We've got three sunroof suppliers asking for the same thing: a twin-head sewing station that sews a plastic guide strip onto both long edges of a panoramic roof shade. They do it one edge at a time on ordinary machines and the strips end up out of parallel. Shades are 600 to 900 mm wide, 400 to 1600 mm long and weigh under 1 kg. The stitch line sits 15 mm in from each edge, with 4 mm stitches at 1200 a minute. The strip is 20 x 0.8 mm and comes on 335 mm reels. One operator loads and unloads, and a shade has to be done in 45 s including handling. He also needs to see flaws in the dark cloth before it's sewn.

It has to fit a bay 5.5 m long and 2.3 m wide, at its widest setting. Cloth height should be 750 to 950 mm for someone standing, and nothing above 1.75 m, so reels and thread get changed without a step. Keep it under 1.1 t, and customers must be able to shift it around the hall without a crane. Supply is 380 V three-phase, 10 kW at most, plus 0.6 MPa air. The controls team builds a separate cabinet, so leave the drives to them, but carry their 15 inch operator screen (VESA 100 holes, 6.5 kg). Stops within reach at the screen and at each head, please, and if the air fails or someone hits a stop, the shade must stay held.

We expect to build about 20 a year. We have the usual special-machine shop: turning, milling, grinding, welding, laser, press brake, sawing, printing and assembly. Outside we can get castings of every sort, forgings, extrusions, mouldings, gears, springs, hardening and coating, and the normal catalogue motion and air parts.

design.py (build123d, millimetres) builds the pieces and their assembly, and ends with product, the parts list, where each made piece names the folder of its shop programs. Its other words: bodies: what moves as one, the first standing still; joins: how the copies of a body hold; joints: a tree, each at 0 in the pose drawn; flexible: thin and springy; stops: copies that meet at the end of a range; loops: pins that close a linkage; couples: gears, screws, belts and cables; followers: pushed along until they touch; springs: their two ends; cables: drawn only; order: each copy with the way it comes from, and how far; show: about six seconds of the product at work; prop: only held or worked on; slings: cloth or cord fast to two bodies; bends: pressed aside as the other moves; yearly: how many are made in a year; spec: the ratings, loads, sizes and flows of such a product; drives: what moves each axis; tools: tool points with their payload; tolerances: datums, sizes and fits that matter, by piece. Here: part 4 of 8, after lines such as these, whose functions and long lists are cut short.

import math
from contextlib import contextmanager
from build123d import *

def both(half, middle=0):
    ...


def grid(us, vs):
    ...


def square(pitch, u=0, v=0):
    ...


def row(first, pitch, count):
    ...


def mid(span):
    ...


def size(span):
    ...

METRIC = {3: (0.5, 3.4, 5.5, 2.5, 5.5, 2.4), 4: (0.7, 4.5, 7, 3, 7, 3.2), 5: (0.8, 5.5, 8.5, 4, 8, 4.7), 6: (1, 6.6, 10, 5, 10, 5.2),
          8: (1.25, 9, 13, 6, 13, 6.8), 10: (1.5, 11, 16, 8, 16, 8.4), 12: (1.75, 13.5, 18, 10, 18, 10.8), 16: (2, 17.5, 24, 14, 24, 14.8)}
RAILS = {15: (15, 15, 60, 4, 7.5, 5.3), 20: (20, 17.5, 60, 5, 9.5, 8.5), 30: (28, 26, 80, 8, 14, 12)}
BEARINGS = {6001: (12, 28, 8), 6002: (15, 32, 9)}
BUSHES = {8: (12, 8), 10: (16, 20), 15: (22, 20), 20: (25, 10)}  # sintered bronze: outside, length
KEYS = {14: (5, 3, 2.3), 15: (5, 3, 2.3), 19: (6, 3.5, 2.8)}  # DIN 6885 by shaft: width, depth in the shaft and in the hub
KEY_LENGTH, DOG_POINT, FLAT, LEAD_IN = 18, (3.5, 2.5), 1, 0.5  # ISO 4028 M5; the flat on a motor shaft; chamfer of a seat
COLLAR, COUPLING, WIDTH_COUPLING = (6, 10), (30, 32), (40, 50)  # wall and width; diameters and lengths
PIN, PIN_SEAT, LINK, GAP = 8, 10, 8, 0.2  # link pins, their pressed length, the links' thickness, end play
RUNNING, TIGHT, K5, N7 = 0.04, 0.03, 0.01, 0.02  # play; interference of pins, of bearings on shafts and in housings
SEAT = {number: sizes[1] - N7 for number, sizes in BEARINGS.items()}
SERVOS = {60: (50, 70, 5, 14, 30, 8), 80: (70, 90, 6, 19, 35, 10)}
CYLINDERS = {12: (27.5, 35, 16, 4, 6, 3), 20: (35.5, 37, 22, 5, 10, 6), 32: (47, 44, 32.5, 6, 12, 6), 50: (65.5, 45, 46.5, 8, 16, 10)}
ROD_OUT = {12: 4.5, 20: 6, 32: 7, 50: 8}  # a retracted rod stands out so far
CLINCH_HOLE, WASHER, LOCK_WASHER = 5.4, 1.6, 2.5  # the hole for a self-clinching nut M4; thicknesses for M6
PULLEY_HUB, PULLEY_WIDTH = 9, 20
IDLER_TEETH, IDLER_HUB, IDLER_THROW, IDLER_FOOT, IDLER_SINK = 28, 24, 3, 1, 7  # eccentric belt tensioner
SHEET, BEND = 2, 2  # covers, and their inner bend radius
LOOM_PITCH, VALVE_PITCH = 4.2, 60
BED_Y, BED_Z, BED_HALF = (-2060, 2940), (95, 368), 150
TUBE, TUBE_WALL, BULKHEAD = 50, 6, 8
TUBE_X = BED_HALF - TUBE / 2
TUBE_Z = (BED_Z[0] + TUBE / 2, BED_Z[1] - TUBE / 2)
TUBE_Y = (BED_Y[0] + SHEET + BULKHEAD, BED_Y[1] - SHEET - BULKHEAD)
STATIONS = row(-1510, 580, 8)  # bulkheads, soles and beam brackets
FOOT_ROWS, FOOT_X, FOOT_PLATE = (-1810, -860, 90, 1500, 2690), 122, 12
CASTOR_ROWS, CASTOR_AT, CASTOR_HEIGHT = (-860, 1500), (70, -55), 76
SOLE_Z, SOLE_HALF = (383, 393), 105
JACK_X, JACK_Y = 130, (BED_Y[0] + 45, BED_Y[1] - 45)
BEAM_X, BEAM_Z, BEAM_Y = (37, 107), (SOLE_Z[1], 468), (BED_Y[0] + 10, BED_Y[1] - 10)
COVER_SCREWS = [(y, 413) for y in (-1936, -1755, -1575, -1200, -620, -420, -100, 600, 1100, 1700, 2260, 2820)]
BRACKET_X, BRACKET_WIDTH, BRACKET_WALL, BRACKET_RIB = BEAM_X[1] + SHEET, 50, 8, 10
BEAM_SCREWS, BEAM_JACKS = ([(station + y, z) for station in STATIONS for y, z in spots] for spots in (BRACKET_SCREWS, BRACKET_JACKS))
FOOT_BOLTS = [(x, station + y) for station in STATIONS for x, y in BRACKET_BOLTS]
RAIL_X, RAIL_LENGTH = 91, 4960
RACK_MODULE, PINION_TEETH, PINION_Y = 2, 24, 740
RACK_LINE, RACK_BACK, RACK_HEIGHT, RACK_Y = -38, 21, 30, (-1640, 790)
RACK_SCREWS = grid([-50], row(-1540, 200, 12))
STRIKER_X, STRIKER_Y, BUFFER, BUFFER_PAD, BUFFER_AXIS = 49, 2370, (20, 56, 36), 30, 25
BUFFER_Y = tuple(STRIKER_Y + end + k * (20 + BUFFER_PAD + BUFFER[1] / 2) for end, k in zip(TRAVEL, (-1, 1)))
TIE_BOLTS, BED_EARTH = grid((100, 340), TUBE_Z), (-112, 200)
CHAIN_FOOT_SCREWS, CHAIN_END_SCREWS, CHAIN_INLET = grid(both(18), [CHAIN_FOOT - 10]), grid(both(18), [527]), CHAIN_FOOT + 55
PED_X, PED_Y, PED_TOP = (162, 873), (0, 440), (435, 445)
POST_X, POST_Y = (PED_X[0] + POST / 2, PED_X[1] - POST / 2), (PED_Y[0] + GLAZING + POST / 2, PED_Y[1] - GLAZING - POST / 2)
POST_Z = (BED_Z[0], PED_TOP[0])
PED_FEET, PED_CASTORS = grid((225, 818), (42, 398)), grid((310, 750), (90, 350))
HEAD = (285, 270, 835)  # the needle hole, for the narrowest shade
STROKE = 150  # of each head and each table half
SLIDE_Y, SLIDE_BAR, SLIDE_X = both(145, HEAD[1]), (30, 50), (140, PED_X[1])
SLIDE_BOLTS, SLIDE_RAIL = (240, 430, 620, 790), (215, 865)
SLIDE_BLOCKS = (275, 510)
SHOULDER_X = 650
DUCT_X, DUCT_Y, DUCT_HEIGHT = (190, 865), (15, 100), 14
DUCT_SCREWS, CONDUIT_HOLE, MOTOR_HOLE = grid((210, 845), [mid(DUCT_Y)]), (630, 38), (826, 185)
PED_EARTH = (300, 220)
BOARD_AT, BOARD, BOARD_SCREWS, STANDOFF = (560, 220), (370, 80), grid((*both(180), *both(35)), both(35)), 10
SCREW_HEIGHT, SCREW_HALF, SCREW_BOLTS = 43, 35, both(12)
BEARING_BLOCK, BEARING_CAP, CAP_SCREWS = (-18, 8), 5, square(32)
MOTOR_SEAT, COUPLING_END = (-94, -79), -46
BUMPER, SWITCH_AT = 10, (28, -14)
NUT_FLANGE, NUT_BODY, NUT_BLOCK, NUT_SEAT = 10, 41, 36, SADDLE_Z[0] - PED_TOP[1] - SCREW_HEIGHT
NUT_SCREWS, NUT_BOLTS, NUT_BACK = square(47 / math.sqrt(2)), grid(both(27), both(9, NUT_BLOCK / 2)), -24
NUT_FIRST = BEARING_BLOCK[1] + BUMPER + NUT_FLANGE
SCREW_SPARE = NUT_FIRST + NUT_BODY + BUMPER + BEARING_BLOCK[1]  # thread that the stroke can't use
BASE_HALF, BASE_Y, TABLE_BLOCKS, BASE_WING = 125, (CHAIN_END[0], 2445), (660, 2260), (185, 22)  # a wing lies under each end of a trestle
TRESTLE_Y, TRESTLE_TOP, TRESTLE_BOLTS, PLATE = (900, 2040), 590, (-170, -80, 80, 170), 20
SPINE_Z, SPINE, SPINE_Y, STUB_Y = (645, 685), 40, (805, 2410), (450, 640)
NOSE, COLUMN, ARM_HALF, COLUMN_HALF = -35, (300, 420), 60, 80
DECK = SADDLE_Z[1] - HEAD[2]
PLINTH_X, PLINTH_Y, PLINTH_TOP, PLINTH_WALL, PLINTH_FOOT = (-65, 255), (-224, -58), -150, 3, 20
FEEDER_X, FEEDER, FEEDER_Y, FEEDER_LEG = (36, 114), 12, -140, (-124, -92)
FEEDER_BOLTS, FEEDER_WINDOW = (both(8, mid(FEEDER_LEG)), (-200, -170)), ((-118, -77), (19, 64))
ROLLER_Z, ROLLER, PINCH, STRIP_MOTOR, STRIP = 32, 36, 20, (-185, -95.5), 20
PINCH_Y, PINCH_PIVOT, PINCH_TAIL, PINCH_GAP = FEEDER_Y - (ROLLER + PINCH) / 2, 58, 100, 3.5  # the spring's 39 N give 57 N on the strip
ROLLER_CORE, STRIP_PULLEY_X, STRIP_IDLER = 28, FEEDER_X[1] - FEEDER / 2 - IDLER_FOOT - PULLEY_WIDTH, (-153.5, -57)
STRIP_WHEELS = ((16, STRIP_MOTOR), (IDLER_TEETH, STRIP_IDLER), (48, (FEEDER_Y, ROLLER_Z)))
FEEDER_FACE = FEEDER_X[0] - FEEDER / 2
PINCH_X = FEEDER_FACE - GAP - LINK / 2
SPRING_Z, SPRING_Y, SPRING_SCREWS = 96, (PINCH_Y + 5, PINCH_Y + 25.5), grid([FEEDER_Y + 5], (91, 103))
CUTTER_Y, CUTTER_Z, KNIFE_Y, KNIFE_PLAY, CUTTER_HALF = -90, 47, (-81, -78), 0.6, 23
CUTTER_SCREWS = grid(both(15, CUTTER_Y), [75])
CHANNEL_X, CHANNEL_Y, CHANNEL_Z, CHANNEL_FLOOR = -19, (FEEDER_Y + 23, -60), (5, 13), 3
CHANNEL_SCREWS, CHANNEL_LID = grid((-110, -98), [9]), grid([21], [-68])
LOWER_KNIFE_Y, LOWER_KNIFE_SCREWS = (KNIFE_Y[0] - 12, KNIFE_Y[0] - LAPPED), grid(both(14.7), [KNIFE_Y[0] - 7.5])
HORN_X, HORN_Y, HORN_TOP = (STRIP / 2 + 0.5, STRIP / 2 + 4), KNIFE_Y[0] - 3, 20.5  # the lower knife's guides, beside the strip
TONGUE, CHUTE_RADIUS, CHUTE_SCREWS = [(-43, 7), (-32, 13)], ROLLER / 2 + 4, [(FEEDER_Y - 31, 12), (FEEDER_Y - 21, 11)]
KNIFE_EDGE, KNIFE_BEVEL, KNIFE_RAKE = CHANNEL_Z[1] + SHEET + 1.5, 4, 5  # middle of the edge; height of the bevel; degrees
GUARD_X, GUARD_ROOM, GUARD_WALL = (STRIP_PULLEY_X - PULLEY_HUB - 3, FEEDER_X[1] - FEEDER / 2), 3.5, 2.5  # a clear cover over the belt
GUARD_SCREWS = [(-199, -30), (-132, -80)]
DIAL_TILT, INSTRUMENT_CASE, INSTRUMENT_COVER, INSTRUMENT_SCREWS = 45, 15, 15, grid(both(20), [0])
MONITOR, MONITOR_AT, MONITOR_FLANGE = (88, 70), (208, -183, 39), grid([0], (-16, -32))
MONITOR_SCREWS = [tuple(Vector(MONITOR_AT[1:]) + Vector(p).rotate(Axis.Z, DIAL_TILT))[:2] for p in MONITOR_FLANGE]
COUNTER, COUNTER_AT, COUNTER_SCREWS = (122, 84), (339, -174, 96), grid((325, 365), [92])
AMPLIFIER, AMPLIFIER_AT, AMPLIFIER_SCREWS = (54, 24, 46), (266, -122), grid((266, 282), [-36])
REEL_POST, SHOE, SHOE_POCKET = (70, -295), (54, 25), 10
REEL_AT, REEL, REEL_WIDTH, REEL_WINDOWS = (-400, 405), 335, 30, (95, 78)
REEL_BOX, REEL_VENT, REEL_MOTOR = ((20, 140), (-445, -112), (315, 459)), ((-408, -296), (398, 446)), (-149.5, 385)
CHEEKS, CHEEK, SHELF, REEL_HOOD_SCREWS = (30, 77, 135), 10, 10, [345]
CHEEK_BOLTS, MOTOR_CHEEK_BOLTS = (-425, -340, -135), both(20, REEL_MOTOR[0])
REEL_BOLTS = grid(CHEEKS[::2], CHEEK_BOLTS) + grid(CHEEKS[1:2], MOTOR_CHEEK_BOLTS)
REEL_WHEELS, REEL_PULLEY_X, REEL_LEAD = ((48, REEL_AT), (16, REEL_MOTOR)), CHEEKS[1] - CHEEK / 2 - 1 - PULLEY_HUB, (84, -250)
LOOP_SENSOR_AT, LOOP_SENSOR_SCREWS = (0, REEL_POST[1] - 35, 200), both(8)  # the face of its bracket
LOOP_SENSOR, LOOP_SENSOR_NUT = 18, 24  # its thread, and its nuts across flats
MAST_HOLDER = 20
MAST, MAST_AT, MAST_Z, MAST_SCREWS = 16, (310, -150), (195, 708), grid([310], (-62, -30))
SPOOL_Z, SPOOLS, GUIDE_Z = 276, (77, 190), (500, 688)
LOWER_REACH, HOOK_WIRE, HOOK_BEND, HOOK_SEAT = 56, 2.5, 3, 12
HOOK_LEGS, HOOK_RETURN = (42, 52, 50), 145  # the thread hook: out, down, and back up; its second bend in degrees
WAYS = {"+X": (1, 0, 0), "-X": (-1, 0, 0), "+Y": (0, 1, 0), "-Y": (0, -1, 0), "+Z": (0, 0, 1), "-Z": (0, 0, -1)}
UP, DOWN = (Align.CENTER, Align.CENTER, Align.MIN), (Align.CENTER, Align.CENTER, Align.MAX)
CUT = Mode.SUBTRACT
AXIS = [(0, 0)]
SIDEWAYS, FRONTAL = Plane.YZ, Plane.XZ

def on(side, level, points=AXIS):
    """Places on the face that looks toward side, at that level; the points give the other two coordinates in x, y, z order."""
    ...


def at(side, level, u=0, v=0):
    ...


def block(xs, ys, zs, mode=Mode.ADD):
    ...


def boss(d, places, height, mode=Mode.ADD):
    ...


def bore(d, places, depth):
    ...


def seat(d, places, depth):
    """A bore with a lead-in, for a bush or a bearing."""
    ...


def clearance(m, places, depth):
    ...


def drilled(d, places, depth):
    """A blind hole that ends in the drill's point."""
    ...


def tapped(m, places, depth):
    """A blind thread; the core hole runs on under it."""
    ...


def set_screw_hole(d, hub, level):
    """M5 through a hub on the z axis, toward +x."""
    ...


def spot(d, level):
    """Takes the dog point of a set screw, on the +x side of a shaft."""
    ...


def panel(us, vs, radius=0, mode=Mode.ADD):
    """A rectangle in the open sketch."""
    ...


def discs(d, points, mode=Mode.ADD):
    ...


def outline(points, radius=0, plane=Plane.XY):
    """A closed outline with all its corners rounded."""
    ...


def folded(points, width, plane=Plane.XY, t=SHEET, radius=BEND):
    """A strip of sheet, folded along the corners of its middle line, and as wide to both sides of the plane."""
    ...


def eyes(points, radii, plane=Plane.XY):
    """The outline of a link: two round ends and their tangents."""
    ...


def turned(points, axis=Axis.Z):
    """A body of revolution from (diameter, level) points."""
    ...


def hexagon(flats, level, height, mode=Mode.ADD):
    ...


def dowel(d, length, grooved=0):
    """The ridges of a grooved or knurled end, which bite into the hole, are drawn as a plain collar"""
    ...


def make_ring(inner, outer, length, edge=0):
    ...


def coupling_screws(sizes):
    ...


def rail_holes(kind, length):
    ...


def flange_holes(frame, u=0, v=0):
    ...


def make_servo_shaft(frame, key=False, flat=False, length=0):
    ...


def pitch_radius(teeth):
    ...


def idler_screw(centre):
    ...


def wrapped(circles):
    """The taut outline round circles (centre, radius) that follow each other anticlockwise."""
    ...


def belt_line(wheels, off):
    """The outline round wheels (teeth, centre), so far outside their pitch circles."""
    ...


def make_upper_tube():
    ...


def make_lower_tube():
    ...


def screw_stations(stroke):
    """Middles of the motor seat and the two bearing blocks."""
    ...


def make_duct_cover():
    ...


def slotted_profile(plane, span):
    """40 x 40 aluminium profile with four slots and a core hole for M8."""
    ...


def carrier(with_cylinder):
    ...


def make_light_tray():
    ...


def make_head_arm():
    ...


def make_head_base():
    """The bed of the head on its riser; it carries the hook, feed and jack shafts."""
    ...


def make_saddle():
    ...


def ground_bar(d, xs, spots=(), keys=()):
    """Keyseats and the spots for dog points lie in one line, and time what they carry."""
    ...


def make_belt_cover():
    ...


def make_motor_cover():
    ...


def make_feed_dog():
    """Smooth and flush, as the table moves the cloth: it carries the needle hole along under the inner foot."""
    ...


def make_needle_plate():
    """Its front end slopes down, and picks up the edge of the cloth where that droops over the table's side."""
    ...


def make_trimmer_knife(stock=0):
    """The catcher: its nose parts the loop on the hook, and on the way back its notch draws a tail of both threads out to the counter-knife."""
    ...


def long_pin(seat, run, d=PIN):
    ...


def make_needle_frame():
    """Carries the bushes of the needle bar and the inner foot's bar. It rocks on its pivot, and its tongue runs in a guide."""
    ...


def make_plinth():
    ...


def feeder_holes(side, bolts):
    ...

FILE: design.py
def make_inner_feeder_plate():
    """An open frame on a slim leg; it carries the rollers, the channel and the knife."""
    (y0, y1), front, back, (left, right) = FEEDER_LEG, PINCH_Y - 10, CUTTER_Y + CUTTER_HALF, both(8, SPRING_SCREWS[0][0])
    low, shoulder, bridge, top = 2, PINCH_PIVOT + 10, CUTTER_SCREWS[0][1] + 9, SPRING_SCREWS[1][1] + 8
    with BuildPart() as piece:
        with BuildSketch(SIDEWAYS) as side:
            Polygon((y0, PLINTH_TOP), (y1, PLINTH_TOP), (y1, low), (back, low), (back, bridge), (right, bridge), (right, top), (left, top), (left, shoulder),
                    (front, shoulder), (front, low), (y0, low), align=None)
            fillet(side.vertices().filter_by(lambda v: v.Y > PLINTH_TOP), 6.5)
            panel(*FEEDER_WINDOW, 10, CUT)
        extrude(amount=FEEDER / 2, both=True)
        feeder_holes("-X", FEEDER_BOLTS[0])
        bore(PIN, on("+X", FEEDER / 2, [(PINCH_Y, PINCH_PIVOT)]), FEEDER)
        clearance(4, on("+X", FEEDER / 2, SPRING_SCREWS + CHANNEL_SCREWS), FEEDER)
        bore(5, on("+X", FEEDER / 2, CUTTER_SCREWS), FEEDER)
        bore(4, on("+X", FEEDER / 2, CHUTE_SCREWS), FEEDER)
    return piece.part


def guard_circles():
    """Round the strip belt's two pulleys, and round the screws in front of it and behind."""
    small, _, large = [(centre, pitch_radius(teeth) + GUARD_ROOM + GUARD_WALL) for teeth, centre in STRIP_WHEELS]
    front, back = [(screw, 7) for screw in GUARD_SCREWS]
    return [small, back, large, front]


def make_outer_feeder_plate():
    """Carries the servo low in front, and follows the belt up to the roller's shaft."""
    (y0, y1), foot = both(30, STRIP_MOTOR[0]), PLINTH_TOP + 3
    side = wrapped([((y0, foot), 3), ((y1, foot), 3), *guard_circles()[1:3], ((y0, STRIP_MOTOR[1] + 32), 3)])
    with BuildPart() as piece:
        extrude(side, FEEDER / 2, both=True)
        feeder_holes("+X", FEEDER_BOLTS[1])
        bore(SERVOS[60][0], on("+X", FEEDER / 2, [STRIP_MOTOR]), FEEDER)
        bore(5, on("+X", FEEDER / 2, flange_holes(60, *STRIP_MOTOR) + MONITOR_SCREWS), FEEDER)
        bore(6, on("+X", FEEDER / 2, [idler_screw(STRIP_IDLER)]), FEEDER)
        bore(4, on("+X", FEEDER / 2, GUARD_SCREWS), FEEDER)
    return piece.part


def make_belt_guard():
    outside, inside = wrapped(guard_circles()), belt_line(STRIP_WHEELS, GUARD_ROOM)
    with BuildPart() as piece:
        extrude(Pos(GUARD_X[0], 0, 0) * outside, size(GUARD_X))
        extrude(Pos(GUARD_X[0] + GUARD_WALL, 0, 0) * inside, size(GUARD_X), mode=CUT)
        bore(17.5, on("-X", GUARD_X[0], [(FEEDER_Y, ROLLER_Z)]), GUARD_WALL)
        clearance(4, on("-X", GUARD_X[0], GUARD_SCREWS), size(GUARD_X))
        rim = ROLLER_Z + pitch_radius(STRIP_WHEELS[2][0]) + GUARD_ROOM + GUARD_WALL
        bore(7, on("+Z", rim, [(STRIP_PULLEY_X - PULLEY_HUB / 2, FEEDER_Y)]), 2 * GUARD_WALL)  # way to the pulley's screw
    return piece.part


def make_roller_shaft():
    return ground_bar(12, (-STRIP / 2 - 1, FEEDER_X[1] + FEEDER / 2 + COLLAR[1] + 1), (STRIP / 2 + 6, STRIP_PULLEY_X - PULLEY_HUB / 2))


def make_feed_roller():
    """Its nose and the pulley's spacer hold the shaft to the inner bearing."""
    w = STRIP / 2 + 1
    with BuildPart() as piece:
        turned([(12, -w), (ROLLER_CORE - 1, -w), (ROLLER_CORE, 0.5 - w), (ROLLER_CORE, w), (23, w), (23, w + 10), (16, w + 10), (16, FEEDER_FACE), (12, FEEDER_FACE)])
        set_screw_hole(12, 23, w + 5)
    return piece.part


def make_roller_tyre():
    return make_ring(ROLLER_CORE + RUNNING, ROLLER, STRIP + 2)


def make_pinch_arm():
    with BuildPart() as piece:
        extrude(eyes([(0, ROLLER_Z), (0, PINCH_TAIL)], (8, 8), SIDEWAYS), LINK / 2, both=True)
        bore(PIN, on("+X", LINK / 2, grid([0], (ROLLER_Z, PINCH_PIVOT))), LINK)
        drilled(6, on("+Y", 8, [(0, SPRING_Z)]), 3)
    return piece.part


def make_pinch_pin():
    return long_pin(LINK, PINCH_X - LINK / 2 + STRIP / 2 + 1 + GAP)


def make_pinch_roller():
    w, end = STRIP / 2 + 1, PINCH_X - LINK / 2 - GAP
    with BuildPart() as piece:
        turned([(8.1, -w), (PINCH, -w), (PINCH, w), (14, w), (14, end), (8.1, end)])
    return piece.part


def make_spring_block():
    y = PINCH_Y + 8 + PINCH_GAP
    with BuildPart() as piece:
        block((FEEDER_FACE - 12, FEEDER_FACE), (y, FEEDER_Y + 11), both(12, mid([z for _, z in SPRING_SCREWS])))
        drilled(6, on("-Y", y, [(PINCH_X, SPRING_Z)]), SPRING_Y[1] - y)
        bore(4, on("+X", FEEDER_FACE, SPRING_SCREWS), 12)
    return piece.part


def make_pinch_spring():
    return make_ring(5.6 - 2 * 0.9, 5.6, size(SPRING_Y))


def make_cutter_bracket():
    x, z = FEEDER_FACE - 1.5, CUTTER_Z - 1.5
    with BuildPart() as piece:
        add(folded([(x, 85), (x, z), (-22, z)], 2 * CUTTER_HALF, FRONTAL, 3, 3))
        with BuildSketch(Plane.XY.offset(CUTTER_Z)):
            discs(CYLINDERS[20][4] + 2, AXIS)
            discs(METRIC[5][1], square(CYLINDERS[20][2]))
        extrude(amount=-3, mode=CUT)
        clearance(5, on("+X", FEEDER_FACE, [(y - CUTTER_Y, level) for y, level in CUTTER_SCREWS]), 3)
    return piece.part


def make_strip_knife(ground=True):
    """Its edge is raked, and cuts with 90 N where a level one would need 400."""
    (y0, y1), top, edge, land = KNIFE_Y, CUTTER_Z - ROD_OUT[20], KNIFE_EDGE - 1.3, 0.5
    with BuildPart() as piece:
        with BuildSketch(SIDEWAYS) as side:
            Polygon((CUTTER_Y - 6, top), (CUTTER_Y - 6, top - 7), (y0, top - 7), (y0, edge), (y0 + land, edge), (y1, edge + KNIFE_BEVEL), (y1, top - 3), (CUTTER_Y + 6, top), align=None)
            fillet(side.vertices().sort_by_distance((y0, top - 7, 0))[0], 3.2)
        extrude(amount=HORN_X[1], both=True)
        clearance(6, on("+Z", top, [(0, CUTTER_Y)]), 7)
        if ground:
            along_edge = Plane(Pos(0, y0, KNIFE_EDGE) * Rot(0, -KNIFE_RAKE, 0) * SIDEWAYS.location)
            bevel = [(k * size(KNIFE_Y), k * KNIFE_BEVEL) for k in (-1, 2)]
            extrude(outline([*bevel, (bevel[1][0], -KNIFE_BEVEL)], plane=along_edge), STRIP, both=True, mode=CUT)
    return piece.part


def knife_slot(mode=CUT):
    panel(both(HORN_X[1] + 1.5), (HORN_Y - KNIFE_PLAY, KNIFE_Y[1] + KNIFE_PLAY), 2.2, mode)


def make_strip_channel():
    """Leads the strip to the needle; the lower knife lies in a groove across its underside, level with its floor."""
    floor = CHANNEL_Z[0] + CHANNEL_FLOOR
    with BuildPart() as piece:
        with BuildSketch(Plane.XY.offset(CHANNEL_Z[0])):
            panel((CHANNEL_X, FEEDER_FACE), CHANNEL_Y)
            knife_slot()
            discs(3, CHANNEL_LID, CUT)
            discs(METRIC[3][1], LOWER_KNIFE_SCREWS, CUT)
        extrude(amount=size(CHANNEL_Z))
        block(both(STRIP / 2 + 0.3), CHANNEL_Y, (floor, CHANNEL_Z[1]), CUT)
        block((CHANNEL_X, FEEDER_FACE), (LOWER_KNIFE_Y[0] - GAP, KNIFE_Y[1] + KNIFE_PLAY), (CHANNEL_Z[0], floor), CUT)
        tapped(4, on("+X", FEEDER_FACE, CHANNEL_SCREWS), 10)
    return piece.part


def make_lower_knife(stock=0):
    """Its edge and two horns are ground in one plane, and the strip knife never leaves the horns, so it can't land on the edge.
    It is pushed against a feeler on the raised strip knife before its screws are tightened."""
    face = LOWER_KNIFE_Y[1] + stock
    with BuildPart() as piece:
        block(both(-CHANNEL_X), (LOWER_KNIFE_Y[0], face), both(CHANNEL_FLOOR / 2 + stock))
        for x in both(mid(HORN_X)):
            block(both(size(HORN_X) / 2, x), (HORN_Y, face), (0, HORN_TOP - CHANNEL_Z[0] - CHANNEL_FLOOR / 2))
        bore(3, on("+Z", CHANNEL_FLOOR, LOWER_KNIFE_SCREWS), 2 * CHANNEL_FLOOR)
    return piece.part


def make_channel_lid():
    """Its tongue bends a freshly cut strip down under the toes, and turns up again to let the shade in."""
    xs, z = (CHANNEL_X, FEEDER_FACE - 1), CHANNEL_Z[1] + SHEET / 2
    with BuildPart() as piece:
        add(folded([(CHANNEL_Y[0] + 8, z), (CHANNEL_Y[1] + 3, z), *TONGUE], size(xs), SIDEWAYS.offset(mid(xs))))
        with BuildSketch(Plane.XY.offset(CHANNEL_Z[1])):
            knife_slot(Mode.ADD)
            discs(METRIC[3][1], CHANNEL_LID + LOWER_KNIFE_SCREWS)
        extrude(amount=SHEET, mode=CUT)
    return piece.part


def make_strip_chute():
    """Turns the strip from the rollers into the channel."""
    arc = [Vector(FEEDER_Y, ROLLER_Z) + Vector(CHUTE_RADIUS, 0).rotate(Axis.Z, a) for a in (270, 240, 205)]
    front, mouth, length = FEEDER_Y - 37, CHANNEL_Y[0] - 0.5, FEEDER_FACE + STRIP / 2 + 1
    with BuildPart() as piece:
        with BuildSketch(SIDEWAYS):
            with BuildLine():
                ThreePointArc(*arc)
                Polyline(arc[2], (front, arc[2].Y - 5), (front, CHANNEL_Z[0] + 4), (front + 8, CHANNEL_Z[0]), (mouth, CHANNEL_Z[0]), (mouth, arc[0].Y), arc[0])
            make_face()
        extrude(amount=length / 2, both=True)
        clearance(4, on("+X", length / 2, CHUTE_SCREWS), length)
    return piece.part


def dial_plane(centre):
    return Pos(*centre) * Rot(DIAL_TILT, 0, 0)


def make_instrument_case(sizes):
    with BuildPart() as piece:
        with BuildSketch():
            RectangleRounded(*sizes, 15)
        extrude(amount=INSTRUMENT_CASE)
        fillet(piece.edges().group_by(Axis.Z)[0], 5)
        bore(4, on("-Z", 0, INSTRUMENT_SCREWS), 9)
    return piece.part


def make_instrument_cover(sizes):
    """A rounded shell with two dials in an oval recess."""
    face = INSTRUMENT_CASE + INSTRUMENT_COVER
    with BuildPart() as piece:
        with BuildSketch(Plane.XY.offset(INSTRUMENT_CASE)):
            RectangleRounded(*sizes, 15)
        extrude(amount=INSTRUMENT_COVER)
        fillet(piece.edges().group_by(Axis.Z)[-1], 9)
        with BuildSketch(Plane.XY.offset(face)):
            with Locations((0, 3)):
                SlotOverall(58, 32)
        extrude(amount=-1.5, mode=CUT)
        dials = grid(both(13), [3])
        boss(23, on("+Z", face - 1.5, dials), 3)
        boss(11, on("+Z", face, dials), 4)
    return piece.part


def make_monitor_bracket():
    """Its origin is the middle of the instrument's back."""
    x = FEEDER_X[1] + FEEDER / 2 + SHEET / 2 - MONITOR_AT[0]
    with BuildPart() as piece:
        add(folded([(x, -40), (x, -SHEET / 2), (30, -SHEET / 2)], 24, FRONTAL))
        clearance(5, on("+X", x + SHEET / 2, MONITOR_FLANGE), SHEET)
        clearance(4, on("+Z", 0, INSTRUMENT_SCREWS), SHEET)
    return piece.part


def make_counter_bracket():
    wall = -COLUMN_HALF - SHEET / 2
    high, low = ((dial_plane(COUNTER_AT) * Pos(0, v, -SHEET / 2)).position for v in (30, -20))
    with BuildPart() as piece:
        add(folded([(wall, COUNTER_SCREWS[0][1] - 10), (wall, high.Z), (high.Y, high.Z), (low.Y, low.Z)], 72, SIDEWAYS.offset(COUNTER_AT[0] + 4)))
        clearance(5, on("-Y", wall - SHEET / 2, COUNTER_SCREWS), SHEET)
        clearance(4, [dial_plane(COUNTER_AT) * p for p in on("+Z", 0, INSTRUMENT_SCREWS)], SHEET)
    return piece.part


def make_sensor_amplifier():
    width, depth, height = AMPLIFIER
    with BuildPart() as piece:
        with BuildSketch(FRONTAL):
            panel(both(width / 2), (0, height), 2)
        extrude(amount=depth / 2, both=True)
        bore(4, on("-Z", 0, INSTRUMENT_SCREWS), 9)
    return piece.part


def make_amplifier_plate():
    """Holds the amplifier out in front of the arm."""
    (x, y), (width, depth, _) = AMPLIFIER_AT, AMPLIFIER
    with BuildPart() as piece:
        with BuildSketch():
            panel(both(width / 2 - 1, x), both(depth / 2, y), 2)
            panel(both(16, mid([u for u, _ in AMPLIFIER_SCREWS])), (y, AMPLIFIER_SCREWS[0][1] + 9), 2)
            discs(METRIC[4][1], AMPLIFIER_SCREWS + [(x + u, y) for u, _ in INSTRUMENT_SCREWS], CUT)
        extrude(amount=SHEET / 2, both=True)
    return piece.part


# ---- Reel
def make_post_shoe():
    with BuildPart() as piece:
        Box(SHOE[0], SHOE[0], SHOE[1], align=UP)
        with BuildSketch(Plane.XY.offset(SHOE[1])):
            RectangleRounded(SPINE + 0.2, SPINE + 0.2, 3.1)
        extrude(amount=-SHOE_POCKET, mode=CUT)
        clearance(8, on("+Z", SHOE[1]), SHOE[1])
    return piece.part


def make_reel_post():
    zs = (DECK + SHOE[1] - SHOE_POCKET, REEL_BOX[2][0] - SHOE[1] + SHOE_POCKET)
    with BuildPart() as piece:
        slotted_profile(Plane.XY, zs)
        bore(8, on("+Z", zs[1]) + on("-Z", zs[0]), 18)
    return piece.part


def make_loop_sensor():
    """Looks at the broad side of the hanging strip, which bows away from it when there is slack."""
    with BuildPart() as piece:
        turned([(0, -30), (8, -30), (8, -24), (LOOP_SENSOR, -24), (LOOP_SENSOR, 25), (0, 25)])
        hexagon(LOOP_SENSOR_NUT, 0, 4)
    return piece.part


def make_sensor_nut():
    with BuildPart() as piece:
        hexagon(LOOP_SENSOR_NUT, 0, 4)
        Hole(LOOP_SENSOR / 2)
    return piece.part


def make_sensor_bracket():
    x, y = REEL_POST[0] - SPINE / 2 - SHEET / 2, LOOP_SENSOR_AT[1] - SHEET / 2
    with BuildPart() as piece:
        add(folded([(x, REEL_POST[1] + 10), (x, y), (-14, y)], 28))
        clearance(5, on("+X", x + SHEET / 2, grid([REEL_POST[1]], LOOP_SENSOR_SCREWS)), SHEET)
        bore(LOOP_SENSOR + GAP, on("+Y", LOOP_SENSOR_AT[1]), SHEET)
    return piece.part


def make_slot_nut():
    """Its origin lies in the face of the profile."""
    with BuildPart() as piece:
        block(both(6.5), both(15), (-9.5, -4.5))
        block(both(3.8), both(15), (-4.5, -1))
        bore(5, on("+Z", 0, grid([0], LOOP_SENSOR_SCREWS)), 9.5)
    return piece.part


def make_reel_shelf():
    xs, ys, _ = REEL_BOX
    with BuildPart() as piece:
        with BuildSketch():
            panel(xs, (ys[0] + SHEET + 0.2, ys[1] - SHEET - 0.2), 1)
            discs(METRIC[5][1], REEL_BOLTS, CUT)
            discs(METRIC[8][1], [REEL_POST], CUT)
            discs(12, [REEL_LEAD], CUT)
        extrude(amount=SHELF / 2, both=True)
    return piece.part


def cheek(thickness):
    _, ys, zs = REEL_BOX
    ys, zs = (ys[0] + SHEET, ys[1] - SHEET), (zs[0] + SHELF, zs[1] - SHEET - 0.3)
    extrude(outline([(ys[0], zs[0]), (ys[1], zs[0]), (ys[1], zs[1]), (ys[0], zs[1])], 3, SIDEWAYS), thickness / 2, both=True)
    tapped(5, on("-Z", zs[0], grid([0], CHEEK_BOLTS)), 12)
    tapped(4, on("-Y", ys[0], grid([0], REEL_HOOD_SCREWS)) + on("+Y", ys[1], grid([0], REEL_HOOD_SCREWS)), 10)


def make_spindle_cheek():
    with BuildPart() as piece:
        cheek(PLATE)
        seat(SEAT[6002], on("+X", PLATE / 2, [REEL_AT]) + on("-X", -PLATE / 2, [REEL_AT]), PLATE)
    return piece.part


def make_motor_cheek():
    (y, z), foot = REEL_MOTOR, REEL_BOX[2][0] + SHELF
    with BuildPart() as piece:
        with BuildSketch(SIDEWAYS):
            panel(both(33, y), (foot, z + 33), 3)
        extrude(amount=CHEEK / 2, both=True)
        bore(SERVOS[60][0], on("+X", CHEEK / 2, [REEL_MOTOR]), CHEEK)
        bore(5, on("+X", CHEEK / 2, flange_holes(60, *REEL_MOTOR)), CHEEK)
        tapped(5, on("-Z", foot, grid([0], MOTOR_CHEEK_BOLTS)), 12)
    return piece.part


def make_end_cheek():
    with BuildPart() as piece:
        cheek(CHEEK)
        with BuildSketch(SIDEWAYS):
            discs(60, [REEL_MOTOR])
            panel(*REEL_VENT, 3)
        extrude(amount=CHEEK, both=True, mode=CUT)
    return piece.part


def make_reel_vent():
    """Its flange lies on x = 0; the ribs that grip the wall are left out"""
    ys, zs = (both(size(span) / 2) for span in REEL_VENT)
    with BuildPart() as piece:
        for rim, depth in ((0, -CHEEK), (3, 2)):
            with BuildSketch(SIDEWAYS):
                panel(both(ys[1] + rim), both(zs[1] + rim), 3)
                for z in row(-18, 6, 7):
                    panel(both(ys[1] - 5), both(1.5, z), mode=CUT)
            extrude(amount=depth)
    return piece.part


def make_reel_motor():
    pilot, _, m, d, _, flange = SERVOS[60]
    with BuildPart() as piece:
        with BuildSketch():
            RectangleRounded(60, 60, 4)
        extrude(amount=-flange)
        turned([(0, -86), (52, -86), (58, -83), (58, 0), (pilot - RUNNING, 0), (pilot - RUNNING, 3), (0, 3)])
        bore(d + 0.1, on("+Z", 3), 43)
        clearance(m, on("+Z", 0, flange_holes(60)), flange)
    return piece.part


def make_reel_motor_shaft():
    return make_servo_shaft(60, flat=True)


def make_reel_hood():
    xs, ys, zs = REEL_BOX
    y, top = size(ys) / 2 - SHEET / 2, zs[1] - SHEET / 2
    with BuildPart() as piece:
        add(folded([(-y, zs[0]), (-y, top), (y, top), (y, zs[0])], size(xs), SIDEWAYS.offset(mid(xs))))
        clearance(4, on("+Y", size(ys) / 2, grid(CHEEKS[::2], REEL_HOOD_SCREWS)), size(ys))
    return piece.part


def make_reel_spindle():
    w, end = REEL_WIDTH / 2, REEL_PULLEY_X + PULLEY_HUB + 1
    with BuildPart() as piece:
        turned([(0, -38), (9.6, -38), (12, -36.8), (12, -w - 1), (9.6, -w - 1), (9.6, 2 - w), (14.8, 2 - w), (14.8, w), (36, w), (36, w + 3), (20, w + 3),
                (20, CHEEKS[0] - BEARINGS[6002][2]), (15 + K5, CHEEKS[0] - BEARINGS[6002][2]), (15 + K5, CHEEKS[0] + PLATE / 2), (14, CHEEKS[0] + PLATE / 2 + 1),
                (12, CHEEKS[0] + PLATE / 2 + 1), (12, end - 0.5), (11, end), (0, end)])
        spot(12, REEL_PULLEY_X + PULLEY_HUB / 2)
    return piece.part


def make_reel():
    w = REEL_WIDTH / 2
    with BuildPart() as piece:
        turned([(15, -w), (REEL, -w), (REEL, 3 - w), (70, 3 - w), (70, w - 3), (REEL, w - 3), (REEL, w), (15, w)])
        with PolarLocations(REEL_WINDOWS[0], 4, start_angle=15):
            Hole(REEL_WINDOWS[1] / 2)
    return piece.part


def make_strip_coil():
    with BuildPart() as piece:
        turned([(70, -STRIP / 2), (280, -STRIP / 2), (280, STRIP / 2), (70, STRIP / 2)])
    return piece.part


def make_reel_nut():
    with BuildPart() as piece:
        turned([(12, 0), (32, 0), (32, 6), (44, 8), (44, 18), (40, 20), (12, 20)])
    return piece.part


# ---- Thread stand
def make_mast():
    with BuildPart() as piece:
        Cylinder(MAST / 2, size(MAST_Z), align=UP)
        tapped(6, on("+Z", size(MAST_Z)), 10)
    return piece.part


def make_mast_cap():
    with BuildPart() as piece:
        turned([(0, -8), (6, -8), (6, 0), (MAST + 2, 0), (MAST + 2, 10), (0, 10)])
    return piece.part


def mast_arm(reach, width, thickness):
    """An arm along +x that a set screw clamps to the mast."""
    with BuildSketch() as plan:
        add(eyes([(0, 0), (reach, 0)], (width / 2, width / 2)))
        discs(MAST + 12, AXIS)
        discs(MAST + 0.5, AXIS, CUT)
    extrude(plan.sketch, thickness / 2, both=True)
    bore(5, on("-X", -MAST / 2 - 6), MAST / 2 + 6)


def make_mast_holder():
    with BuildPart() as piece:
        mast_arm(MAST_SCREWS[1][1] - MAST_AT[1], 24, MAST_HOLDER)
        clearance(6, on("+Z", MAST_HOLDER / 2, [(y - MAST_AT[1], 0) for _, y in MAST_SCREWS]), MAST_HOLDER)
    return piece.part


def make_spool_arm():
    with BuildPart() as piece:
        mast_arm(SPOOLS[1] + 10, 18, 12)
        bore(6, on("+Z", 6, grid(SPOOLS, [0])), 12)
    return piece.part


def make_upper_guide_arm():
    reach = SPOOLS[1] + 10
    with BuildPart() as piece:
        mast_arm(reach, 9, 8)
        bore(3.4, on("+Z", 4, grid((reach / 2, reach), [0])), 8)  # thread eyes
    return piece.part


def make_lower_guide_arm():
    with BuildPart() as piece:
        mast_arm(LOWER_REACH, 9, 8)
        drilled(HOOK_WIRE + 0.1, on("+X", LOWER_REACH + 5), HOOK_SEAT + 1)
    return piece.part


def make_thread_hook():
    """An open triangle of wire; the thread slips in at the gap."""
    out, down, back = HOOK_LEGS
    corner = Vector(out, 0, -down)
    with BuildPart() as piece:
        with BuildLine() as wire:
            FilletPolyline((0, 0, 0), (out, 0, 0), corner, corner + Vector(0, 0, -back).rotate(Axis.Y, HOOK_RETURN), radius=HOOK_BEND)
        with BuildSketch(SIDEWAYS):
            Circle(HOOK_WIRE / 2)
        sweep(path=wire.line)
    return piece.part


def make_spool_pin():
    return dowel(6, 150, 12)


def make_spool_plate():
    with BuildPart() as piece:
        turned([(6.2, 0), (16, 0), (16, 17), (76, 17), (76, 21), (18, 21), (12, 45), (6.2, 45)])
    return piece.part


def make_thread_cone():
    with BuildPart() as piece:
        turned([(18.2, 0), (56, 0), (50, 100), (24, 112), (18, 122), (6.3, 122), (6.3, 30), (12.2, 24)])
    return piece.part


# ---- Mirrored pieces of the left side
def mirrored(right):
    with BuildPart() as piece:
        mirror(right, about=Plane.YZ)
    return piece.part


def make_upper_tube_left():
    return mirrored(make_upper_tube())


def make_lower_tube_left():
    return mirrored(make_lower_tube())


def make_duct_cover_left():
    return mirrored(make_duct_cover())


def make_light_tray_left():
    return mirrored(make_light_tray())


def make_head_arm_left():
    return mirrored(make_head_arm())


def make_head_base_left():
    return mirrored(make_head_base())


def make_saddle_left():
    return mirrored(make_saddle())


def make_belt_cover_left():
    return mirrored(make_belt_cover())


def make_motor_cover_left():
    return mirrored(make_motor_cover())


def make_plinth_left():
    return mirrored(make_plinth())


def make_inner_feeder_plate_left():
    return mirrored(make_inner_feeder_plate())


def make_outer_feeder_plate_left():
    return mirrored(make_outer_feeder_plate())


def make_belt_guard_left():
    return mirrored(make_belt_guard())


def make_spring_block_left():
    return mirrored(make_spring_block())


def make_strip_channel_left():
    return mirrored(make_strip_channel())


def make_channel_lid_left():
    return mirrored(make_channel_lid())


def make_needle_frame_left():
    return mirrored(make_needle_frame())


def make_needle_plate_left():
    return mirrored(make_needle_plate())


def make_feed_dog_left():
    return mirrored(make_feed_dog())


def make_trimmer_knife_left(stock=0):
    return mirrored(make_trimmer_knife(stock))


# ---- Where each copy goes, on which body, and in which order
places, bodies, joins, order = {}, {"frame": []}, [], []
joints, couples, loops, stops, drives, springs, slings, cables = ([] for _ in range(8))
open_steps = [order]
followers, bends = [], []
# set screws, and all screws on what moves, take threadlocker
FASTENERS = {"cap": "Cap screw", "button": "Button screw", "sunk": "Countersunk screw", "set": "Set screw", "dog": "Dog screw"}


def join(kind, a, *others):
    joins.extend([a, b, kind] for b in others)


class Unit:
    """A sub-assembly with an origin of its own. Side -1 is its mirror image across the bed."""

    def __init__(self, origin=(0, 0, 0), side=1, hand="", body="frame", shared=("frame", "table")):
        self.origin, self.side, self.hand, self.body, self.shared = Vector(origin), side, hand, body, shared

    def name(self, name):
        return name if name in self.shared or not self.hand else f"{self.hand} {name}"

    def way(self, way):
        x, y, z = WAYS[way] if isinstance(way, str) else way
        return [round(self.side * x, 6), round(y, 6), round(z, 6)]

    def point(self, point):
        return self.way(self.origin + Vector(point))

    def copy(self, piece, place=Location(), flip="y", body=None):
        """On the left a piece is turned over its plane of symmetry, flip; one without ("own") has a mirrored twin."""
        p = Plane(place)
        x_dir, z_dir = Vector(self.way(p.x_dir)), Vector(self.way(p.z_dir))
        if self.side < 0:
            x_dir, z_dir = x_dir * (-1 if flip in ("x", "own") else 1), z_dir * (-1 if flip == "z" else 1)
            piece += " left" * (flip == "own")
        places.setdefault(piece, []).append(Plane(self.point(p.origin), x_dir=x_dir, z_dir=z_dir).location)
        name = f"{piece}-{len(places[piece])}"
        bodies.setdefault(self.name(body or self.body), []).append(name)
        return name

    def step(self, names, way, *more):
        """One step of the assembly: its moves from its place outward, each a vector or a word such as "+Z" or "-X300" (120 if no length is given)."""
        if way in ("wound", "threaded"):
            how = {"in_place": way}
        else:
            moves = [Vector(WAYS[m[:2]]) * float(m[2:] or 120) if isinstance(m, str) else Vector(m) for m in (way, *more)]
            how = {"path": [self.way(m) for m in moves]} if more else {"from": self.way(moves[0].normalized()), "travel": round(moves[0].length, 1)}
        open_steps[-1].append({"put": list(names), **how})
        return names

    def put(self, piece, place=Location(), way="+Z", flip="y", body=None, then=()):
        return self.step([self.copy(piece, place, flip, body)], way, *then)[0]

    def put_all(self, piece, spots, way=None, flip="y", body=None):
        return self.step([self.copy(piece, p, flip, body) for p in spots], way or Plane(spots[0]).z_dir * 120)

    def screws(self, m, length, spots, head="cap", body=None, travel=0):
        return self.put_all(f"{FASTENERS[head]} M{m}x{length}", spots, Plane(spots[0]).z_dir * (travel or length + 2), body=body)

    @contextmanager
    def group(self, name, way, *more):
        """What is put inside is built aside, and then comes in as one."""
        name, steps = f"{self.hand} {name}".strip(), []
        open_steps.append(steps)
        yield
        open_steps.pop()
        open_steps[-1].append({"group": name, "steps": steps})
        self.step(["@" + name], way, *more)

    def joint(self, name, kind, on_body, point, axis, span=None, **more):
        """A joint that moves the body of its name. A mirrored hinge turns the mirrored way."""
        axis = [v * (self.side if kind == "hinge" else 1) for v in self.way(axis)]
        joints.append({"name": self.name(name), "type": kind, "on": self.name(on_body), "moves": self.name(name), "at": self.point(point), "axis": axis,
                       **({"range": list(span)} if span else {}), **more})

    def couple(self, follows, drive, between, **more):
        couples.append({"follows": self.name(follows), "drive": self.name(drive), "between": list(between), **more})

    def loop(self, first, second, point, axis):
        loops.append({"between": [self.name(first), self.name(second)], "at": self.point(point), "axis": self.way(axis)})

    def stop(self, joint, value, *between):
        stops.append({"joint": self.name(joint), "at": value, "between": list(between)})

    def drive(self, joint, by, rated, peak, speed):
        drives.append({"joint": self.name(joint), "by": list(by), "rated": rated, "peak": peak, "speed": speed})

    def rail(self, piece, kind, length, place, screw):
        """A rail with a screw in every hole."""
        rail = self.put(piece, place)
        _, height, _, m, _, sink = RAILS[kind]
        self.screws(m, screw, [place * Pos(x, 0, height - sink) for x in rail_holes(kind, length)])
        return rail

    def motor(self, piece, place, rotor, way="+Z", turn=0):
        """turn: where the key or flat of its shaft stands."""
        return self.step((self.copy(piece, place), self.copy(piece + " shaft", place * Rot(0, 0, turn), body=rotor)), way)

    def flange(self, frame, place, screw, travel=0):
        self.screws(SERVOS[frame][2], screw, [place * p for p in on("-Z", -SERVOS[frame][5], flange_holes(frame))], travel=travel)

    def servo(self, piece, frame, place, rotor, screw, way=None, travel=0, turn=0):
        """A servo, screwed to its seat from behind its flange."""
        unit = self.motor(piece, place, rotor, way or Plane(place).z_dir * -40, turn)
        self.flange(frame, place, screw, travel)
        return unit

    def cylinder(self, kind, stroke, place, rod, way, out=0):
        piece = f"Cylinder {kind}x{stroke}"
        return self.step((self.copy(piece, place), self.copy(piece + " rod", place * Pos(0, 0, out), body=rod)), way)

    def bearing(self, number, place, way, housing, turning):
        """A ball bearing, pressed into its seat; gives the inner ring."""
        outer, inner = self.step((self.copy(f"Bearing {number} outer", place), self.copy(f"Bearing {number} inner", place, body=turning)), way)
        join("press", outer, housing)
        return inner

    def lock(self, place, d, level, body):
        """The set screw of a hub, on a shaft of that diameter."""
        self.screws(5, 5, [place * at("+X", d / 2 + 5, 0, level)], "set", body)

    def dog(self, place, d, level, body):
        """A set screw whose dog point goes into the shaft's spot."""
        self.screws(5, 8, [place * at("+X", d / 2 + 8 - DOG_POINT[1], 0, level)], "dog", body)

    def keys(self, place, spans, body):
        """Into the keyseats of the 15 mm shaft at that place."""
        self.put_all("Key", [place * at("+X", 15 / 2 - KEYS[15][1], 0, mid(span)) for span in spans], Plane(place).x_dir * 6, body=body)

    def hub(self, piece, place, way, body, d, level):
        hub = self.put(piece, place, way, body=body)
        self.lock(place, d, level, body)
        return hub

    def pulley(self, teeth, d, place, way, body):
        """It slides onto its key, and its set screw keeps it there."""
        return self.hub(f"Pulley {teeth} bore {d}", place, way, body, d, PULLEY_WIDTH / 2)

    def idler(self, name, place, screw, travel=0):
        """A belt tensioner; it is turned toward its belt before the screw is tightened."""
        wheel, _ = self.step((self.copy("Idler", place, body=name), self.copy("Idler hub", place)), Plane(place).z_dir * 30)
        self.screws(6, screw, [place * Pos(IDLER_THROW, 0, PULLEY_WIDTH - IDLER_SINK)], travel=travel)
        self.joint(name, "hinge", self.body, place.position, "+X")
        return wheel

    def collar(self, d, place, way, body):
        return self.hub(f"Collar {d}", place, way, body, d, COLLAR[1] / 2)

    def couple_shafts(self, place, first, body, sizes=COUPLING):
        """The two set screws of a coupling, once both shafts are in."""
        for d, level in zip((first, SERVOS[60][3]), coupling_screws(sizes)):
            self.lock(place, d, level, body)

    def bush(self, kind, place, housing, body=None, way=None):
        """Pressed in from the face at that place."""
        bush = self.put(f"Bush {kind}", place * Rot(180, 0, 0), Plane(place).z_dir * (way or BUSHES[kind][1] + 2), body=body)
        join("press", bush, housing)
        return bush

    def washed(self, washer, thickness, m, length, spots):
        """Cap screws on washers."""
        self.put_all(washer, spots, Plane(spots[0]).z_dir * 10)
        self.screws(m, length, [p * Pos(0, 0, thickness) for p in spots])

    def pin(self, place, carrier, body, piece="Link pin"):
        join("press", self.put(piece, place, Plane(place).z_dir * 30, body=body), carrier)

    def clinch(self, sheet, spots):
        join("press", sheet, *self.put_all("Clinch nut", spots, Plane(spots[0]).z_dir * 5))

    def earth(self, place):
        """An earth screw of its own, on bare metal; gives the end of its lead."""
        self.put("Earth lug", place, Plane(place).z_dir * 10)
        self.screws(5, 8, [place * Pos(0, 0, 1)], "button")
        return [((place * Pos(16, 0, 2)).position, -Plane(place).x_dir)]

    def cable(self, kind, *through):
        """Runs through (point, direction) in turn; a third word names another body than the unit's."""
        d, finish = kind
        cables.append({"d": d, "finish": finish, "through": [[self.name(p[2] if p[2:] else self.body), self.point(p[0]), self.way(p[1])] for p in through]})

    def loom(self, route, *leads):
        """Leads that share a route side by side: each is (kind, its way up to the route, its way on from there)."""
        for k, (kind, start, end) in enumerate(leads):
            aside = Vector(1, 1, 1) * LOOM_PITCH * (k - (len(leads) - 1) / 2)
            self.cable(kind, *start, *[(Vector(p[0]) + aside, *p[1:]) for p in route], *end)


SIDES = ((1, "right"), (-1, "left"))
world = Unit()

# Bed: a weldment (MIG) on levelling feet
sides = [Unit(side=s, hand=hand) for s, hand in SIDES]

bulkheads = world.put_all("Bulkhead", [Pos(0, y, 0) for y in STATIONS])
lower = [u.put("Lower tube", Pos(TUBE_X, 0, TUBE_Z[0]), "+X", "own") for u in sides]
upper = [u.put("Upper tube", Pos(TUBE_X, 0, TUBE_Z[1]), "+X", "own") for u in sides]
ends = [world.put("End plate", Pos(0, y + k * BULKHEAD / 2, 0), (0, 50 * k, 0)) for y, k in zip(TUBE_Y, (-1, 1))]
for plate in bulkheads + ends:
    join("weld", plate, *lower, *upper)
for plate, sole in zip(bulkheads, world.put_all("Sole", [Pos(0, y, SOLE_Z[0]) for y in STATIONS])):
    join("weld", plate, sole)
for plate in world.put_all("Foot plate", [Pos(0, y, BED_Z[0] - FOOT_PLATE) for y in FOOT_ROWS], "-Z"):
    join("weld", plate, *lower)
world.put_all("Levelling foot", on("+Z", 0, grid(both(FOOT_X), FOOT_ROWS)), "-Z40")
world.put_all("Castor", on("+Z", BED_Z[0] - FOOT_PLATE, grid(both(CASTOR_AT[0]), [y + CASTOR_AT[1] for y in CASTOR_ROWS])), "-Z")
jacks = grid(both(JACK_X), JACK_Y)
for k, stud in enumerate(world.put_all("Stud M10x70", on("+Z", BED_Z[1] + 60, jacks))):
    join("weld", stud, upper[k < 2])
world.put_all("Nut M10", on("+Z", SOLE_Z[0] - METRIC[10][5], jacks))
world.put_all("End sole", on("+Z", SOLE_Z[0], grid([0], JACK_Y)))
world.put_all("Nut M10", on("+Z", SOLE_Z[1], jacks))
bed_earth = world.earth(at("-Y", STATIONS[1] - BULKHEAD / 2, *BED_EARTH) * Rot(0, 0, 90))
with world.group("chain tray", "+Z"):
    world.clinch(world.put("Chain tray", Pos(0, 0, SOLE_Z[1])), on("-Z", SOLE_Z[1], CHAIN_FOOT_SCREWS))
world.screws(5, 10, on("+Z", SOLE_Z[1] + SHEET, grid([0], STATIONS[:3])), "button")
beams = world.put("Right beam"), world.put("Rack beam")
for u, beam_copy in zip(sides, beams):
    u.put("Near beam cover", Pos(BEAM_X[1] + SHEET / 2, 0, 0), "+X", "x")
    u.put("Far beam cover", Pos(BEAM_X[1] + SHEET / 2, 0, 0), "+X", "x")
    u.screws(4, 10, on("+X", BRACKET_X, COVER_SCREWS), "button")
    u.put_all("Beam bracket", [Pos(BRACKET_X, y, BED_Z[1]) for y in STATIONS])
    u.washed("Large washer", WASHER, 6, 16, on("+Z", BED_Z[1] + BRACKET_WALL, FOOT_BOLTS))
    u.washed("Large washer", WASHER, 6, 20, on("+X", BRACKET_X + BRACKET_WALL, BEAM_SCREWS))
    u.screws(6, 20, on("+X", BRACKET_X + 20, BEAM_JACKS))
    u.rail("Bed rail", 30, RAIL_LENGTH, Pos(RAIL_X, mid(BED_Y), BEAM_Z[1]) * Rot(0, 0, 90), 25)
    turned_round = Pos(0, BEAM_Y[1], 0) * Rot(0, 0, 180)
    near_cap = Pos(0 if u.side > 0 else -sum(BEAM_X), BEAM_Y[0], 0)
    far_cap = Pos(sum(BEAM_X) if u.side > 0 else 0, 0, 0) * turned_round
    join("press", beam_copy, world.put("Beam cap", near_cap, "-Y"), world.put("Beam cap", far_cap, "+Y"))
rack = world.put("Travel rack", Pos(RACK_LINE, PINION_Y, BEAM_Z[1]))
world.screws(6, 35, on("+Z", BEAM_Z[1] + RACK_HEIGHT - 7, RACK_SCREWS))
buffers = []
for y, k in zip(BUFFER_Y, (1, -1)):
    buffer_at = Pos(STRIKER_X, y, BEAM_Z[1]) * Rot(0, 0, 90 - 90 * k)
    world.put("Buffer", buffer_at)
    buffers += world.put_all("Buffer pad", [buffer_at * at("+Y", BUFFER[1] / 2, 0, BUFFER_AXIS)])
world.screws(6, 40, on("+Z", BEAM_Z[1] + BUFFER[2] - 7, [(STRIKER_X, y + k) for y in BUFFER_Y for k in both(9)]))


def screw_axis(u, name, origin, stroke, lead, out, nut_turn=0, motor_turn=0):
    """A servo, coupling and ball screw between two bearing blocks. origin: the screw's own frame; out: how far the nut stands from the motor's end."""
    ahead, back = Plane(origin).z_dir, -Plane(origin).z_dir
    rotor, end = f"{name} screw", stroke + SCREW_SPARE
    put = lambda piece, place, way, body=None: u.put(piece, origin * place, way, "x", body)
    nut_at = Pos(0, 0, NUT_FIRST + out) * Rot(0, 0, nut_turn)
    screw, nut = u.step((u.copy(f"Ball screw 20x{lead}", origin, body=rotor), u.copy(f"Ball nut 20x{lead}", origin * nut_at, body=name)), "+Z")
    put("Nut block", nut_at, ahead * (end + 20), name)
    u.screws(6, 20, [origin * nut_at * p for p in on("-Z", -NUT_FLANGE, NUT_SCREWS)], body=name)
    bumpers = []
    for place, way in ((Pos(), back), (Pos(0, 0, end) * Rot(0, 180, 0), ahead)):
        bumpers.append(put("Bumper", place * Pos(0, 0, BEARING_BLOCK[1]), way * 90))
        housing = put("Bearing block", place, way * 90)
        join("glue", bumpers[-1], housing)
        for k in range(2 if way is back else 1):  # a pair at the fixed end
            join("press", u.bearing(6002, origin * place * Pos(0, 0, -BEARINGS[6002][2] * (k + 1)), way * 70, housing, rotor), screw)
    u.put("Home switch", origin * place * at("-Z", BEARING_BLOCK[0], *SWITCH_AT), ahead * 45)
    put("Bearing cap", Pos(0, 0, BEARING_BLOCK[0] - BEARING_CAP), back * 50)
    u.screws(4, 12, [origin * p for p in on("-Z", BEARING_BLOCK[0] - BEARING_CAP, CAP_SCREWS)])
    put("Lock nut", at("-Z", BEARING_BLOCK[0]), back * 50, rotor)
    coupling_at = origin * at("-Z", COUPLING_END) * Rot(0, 0, -90)
    u.put("Coupling 12", coupling_at, back * 20, body=rotor)
    put("Motor seat", Pos(), back * 30)
    motor = u.servo("Servo 400 W", 60, origin * Pos(0, 0, MOTOR_SEAT[0]) * Rot(0, 0, motor_turn), rotor, 20)
    u.couple_shafts(coupling_at, 12, rotor)
    u.joint(rotor, "hinge", u.body, origin.position, ahead)
    return screw, nut, bumpers, motor


def screw_drive(u, name, parts, lead, span, toward, speed):
    """toward: 1 if the joint runs away from the motor. 1.3 N m rated and 3.8 peak, at 90% efficiency."""
    screw, nut, bumpers, motor = parts
    u.couple(f"{name} screw", name, (screw, nut), ratio=-toward * u.side * 360 / lead, unit=True)
    for value, bumper in zip(span[::toward], bumpers):
        u.stop(name, value, nut, bumper)
    u.drive(name, motor, *(round(torque * 0.9 * 2 * math.pi / lead * 1000) for torque in (1.3, 3.8)), speed)


# Pedestals: weldments (MIG), bolted to the bed
for u in sides:
    with u.group("pedestal", "+X300"):
        base = u.put("Pedestal base", Pos(0, 0, BED_Z[0] - FOOT_PLATE / 2), flip="z")
        corners = [(POST_X[1], POST_Y[0]), (POST_X[1], POST_Y[1]), (POST_X[0], POST_Y[1]), (POST_X[0], POST_Y[0])]
        posts = u.put_all("Pedestal post", [Pos(*p, mid(POST_Z)) * Rot(0, 0, 90 * k) for k, p in enumerate(corners)], flip="z")
        top = u.put(f"{u.hand.capitalize()} pedestal top", Pos(0, 0, mid(PED_TOP)), flip="z")
        join("weld", u.put("Tie plate", Pos(mid((BED_HALF, PED_X[0])), 0, 0), "-X", "x"), *posts[2:])
        for plate in (base, top):
            join("weld", plate, *posts)
        u.put_all("Levelling foot", on("+Z", 0, PED_FEET), "-Z40")
        u.put_all("Castor", on("+Z", BED_Z[0] - FOOT_PLATE, PED_CASTORS), "-Z40")
    u.screws(6, 20, on("+X", PED_X[0], TIE_BOLTS))
    pedestal_earth = u.earth(at("+Z", BED_Z[0], *PED_EARTH) * Rot(0, 0, 180))
    board_screws = [(BOARD_AT[0] + x, BOARD_AT[1] + y) for x, y in BOARD_SCREWS]
    u.put_all("Standoff", on("+Z", BED_Z[0], board_screws), "+Z10")
    world.put("IO board", Pos(u.side * BOARD_AT[0], BOARD_AT[1], BED_Z[0] + STANDOFF), "+Z60", then=["-Y400"])
    u.screws(3, 6, on("+Z", BED_Z[0] + STANDOFF + 1.6, board_screws))
    u.put_all("Slide bar", [Pos(0, y, PED_TOP[1]) for y in SLIDE_Y])
    u.screws(8, 25, on("-Z", PED_TOP[0], grid(SLIDE_BOLTS, SLIDE_Y)))
    rail_z = PED_TOP[1] + SLIDE_BAR[1]
    for y in SLIDE_Y:
        u.rail("Slide rail", 20, size(SLIDE_RAIL), Pos(mid(SLIDE_RAIL), y, rail_z), 20)
    for x in SLIDE_BLOCKS:
        u.put_all("Rail block 20", [Pos(x, y, rail_z) for y in SLIDE_Y], f"+X{SLIDE_RAIL[1] - x + 50}", body="head")
    with u.group("head screw", "+Z"):
        parts = screw_axis(u, "head", Plane((SHOULDER_X, HEAD[1], PED_TOP[1] + SCREW_HEIGHT), x_dir=(0, 1, 0), z_dir=(-1, 0, 0)).location * Rot(0, 0, 180), STROKE, 5, STROKE)
    u.screws(6, 20, on("-Z", PED_TOP[0], grid([SHOULDER_X - z for z in screw_stations(STROKE)], [HEAD[1] + k for k in SCREW_BOLTS])))
    u.joint("head", "slide", "frame", HEAD, "+X", (0, STROKE))
    screw_drive(u, "head", parts, 5, (0, STROKE), -1, 50)
    u.put_all("Duct spacer", on("+Z", PED_TOP[1], DUCT_SCREWS))
    duct = u.put("Duct cover", Pos(0, 0, PED_TOP[1]), flip="own")
    join("press", u.put("Cable bush 26", Pos(*CONDUIT_HOLE, PED_TOP[1] + DUCT_HEIGHT)), duct)
    u.screws(5, 20, on("+Z", PED_TOP[1] + DUCT_HEIGHT, DUCT_SCREWS), "button")

# Table: base and travel drive
table = Unit(body="table")
for y in TABLE_BLOCKS:
    table.put_all("Rail block 30", [Pos(x, y, BEAM_Z[1]) * Rot(0, 0, 90) for x in both(RAIL_X)], f"+Y{BED_Y[1] - y + 50}")
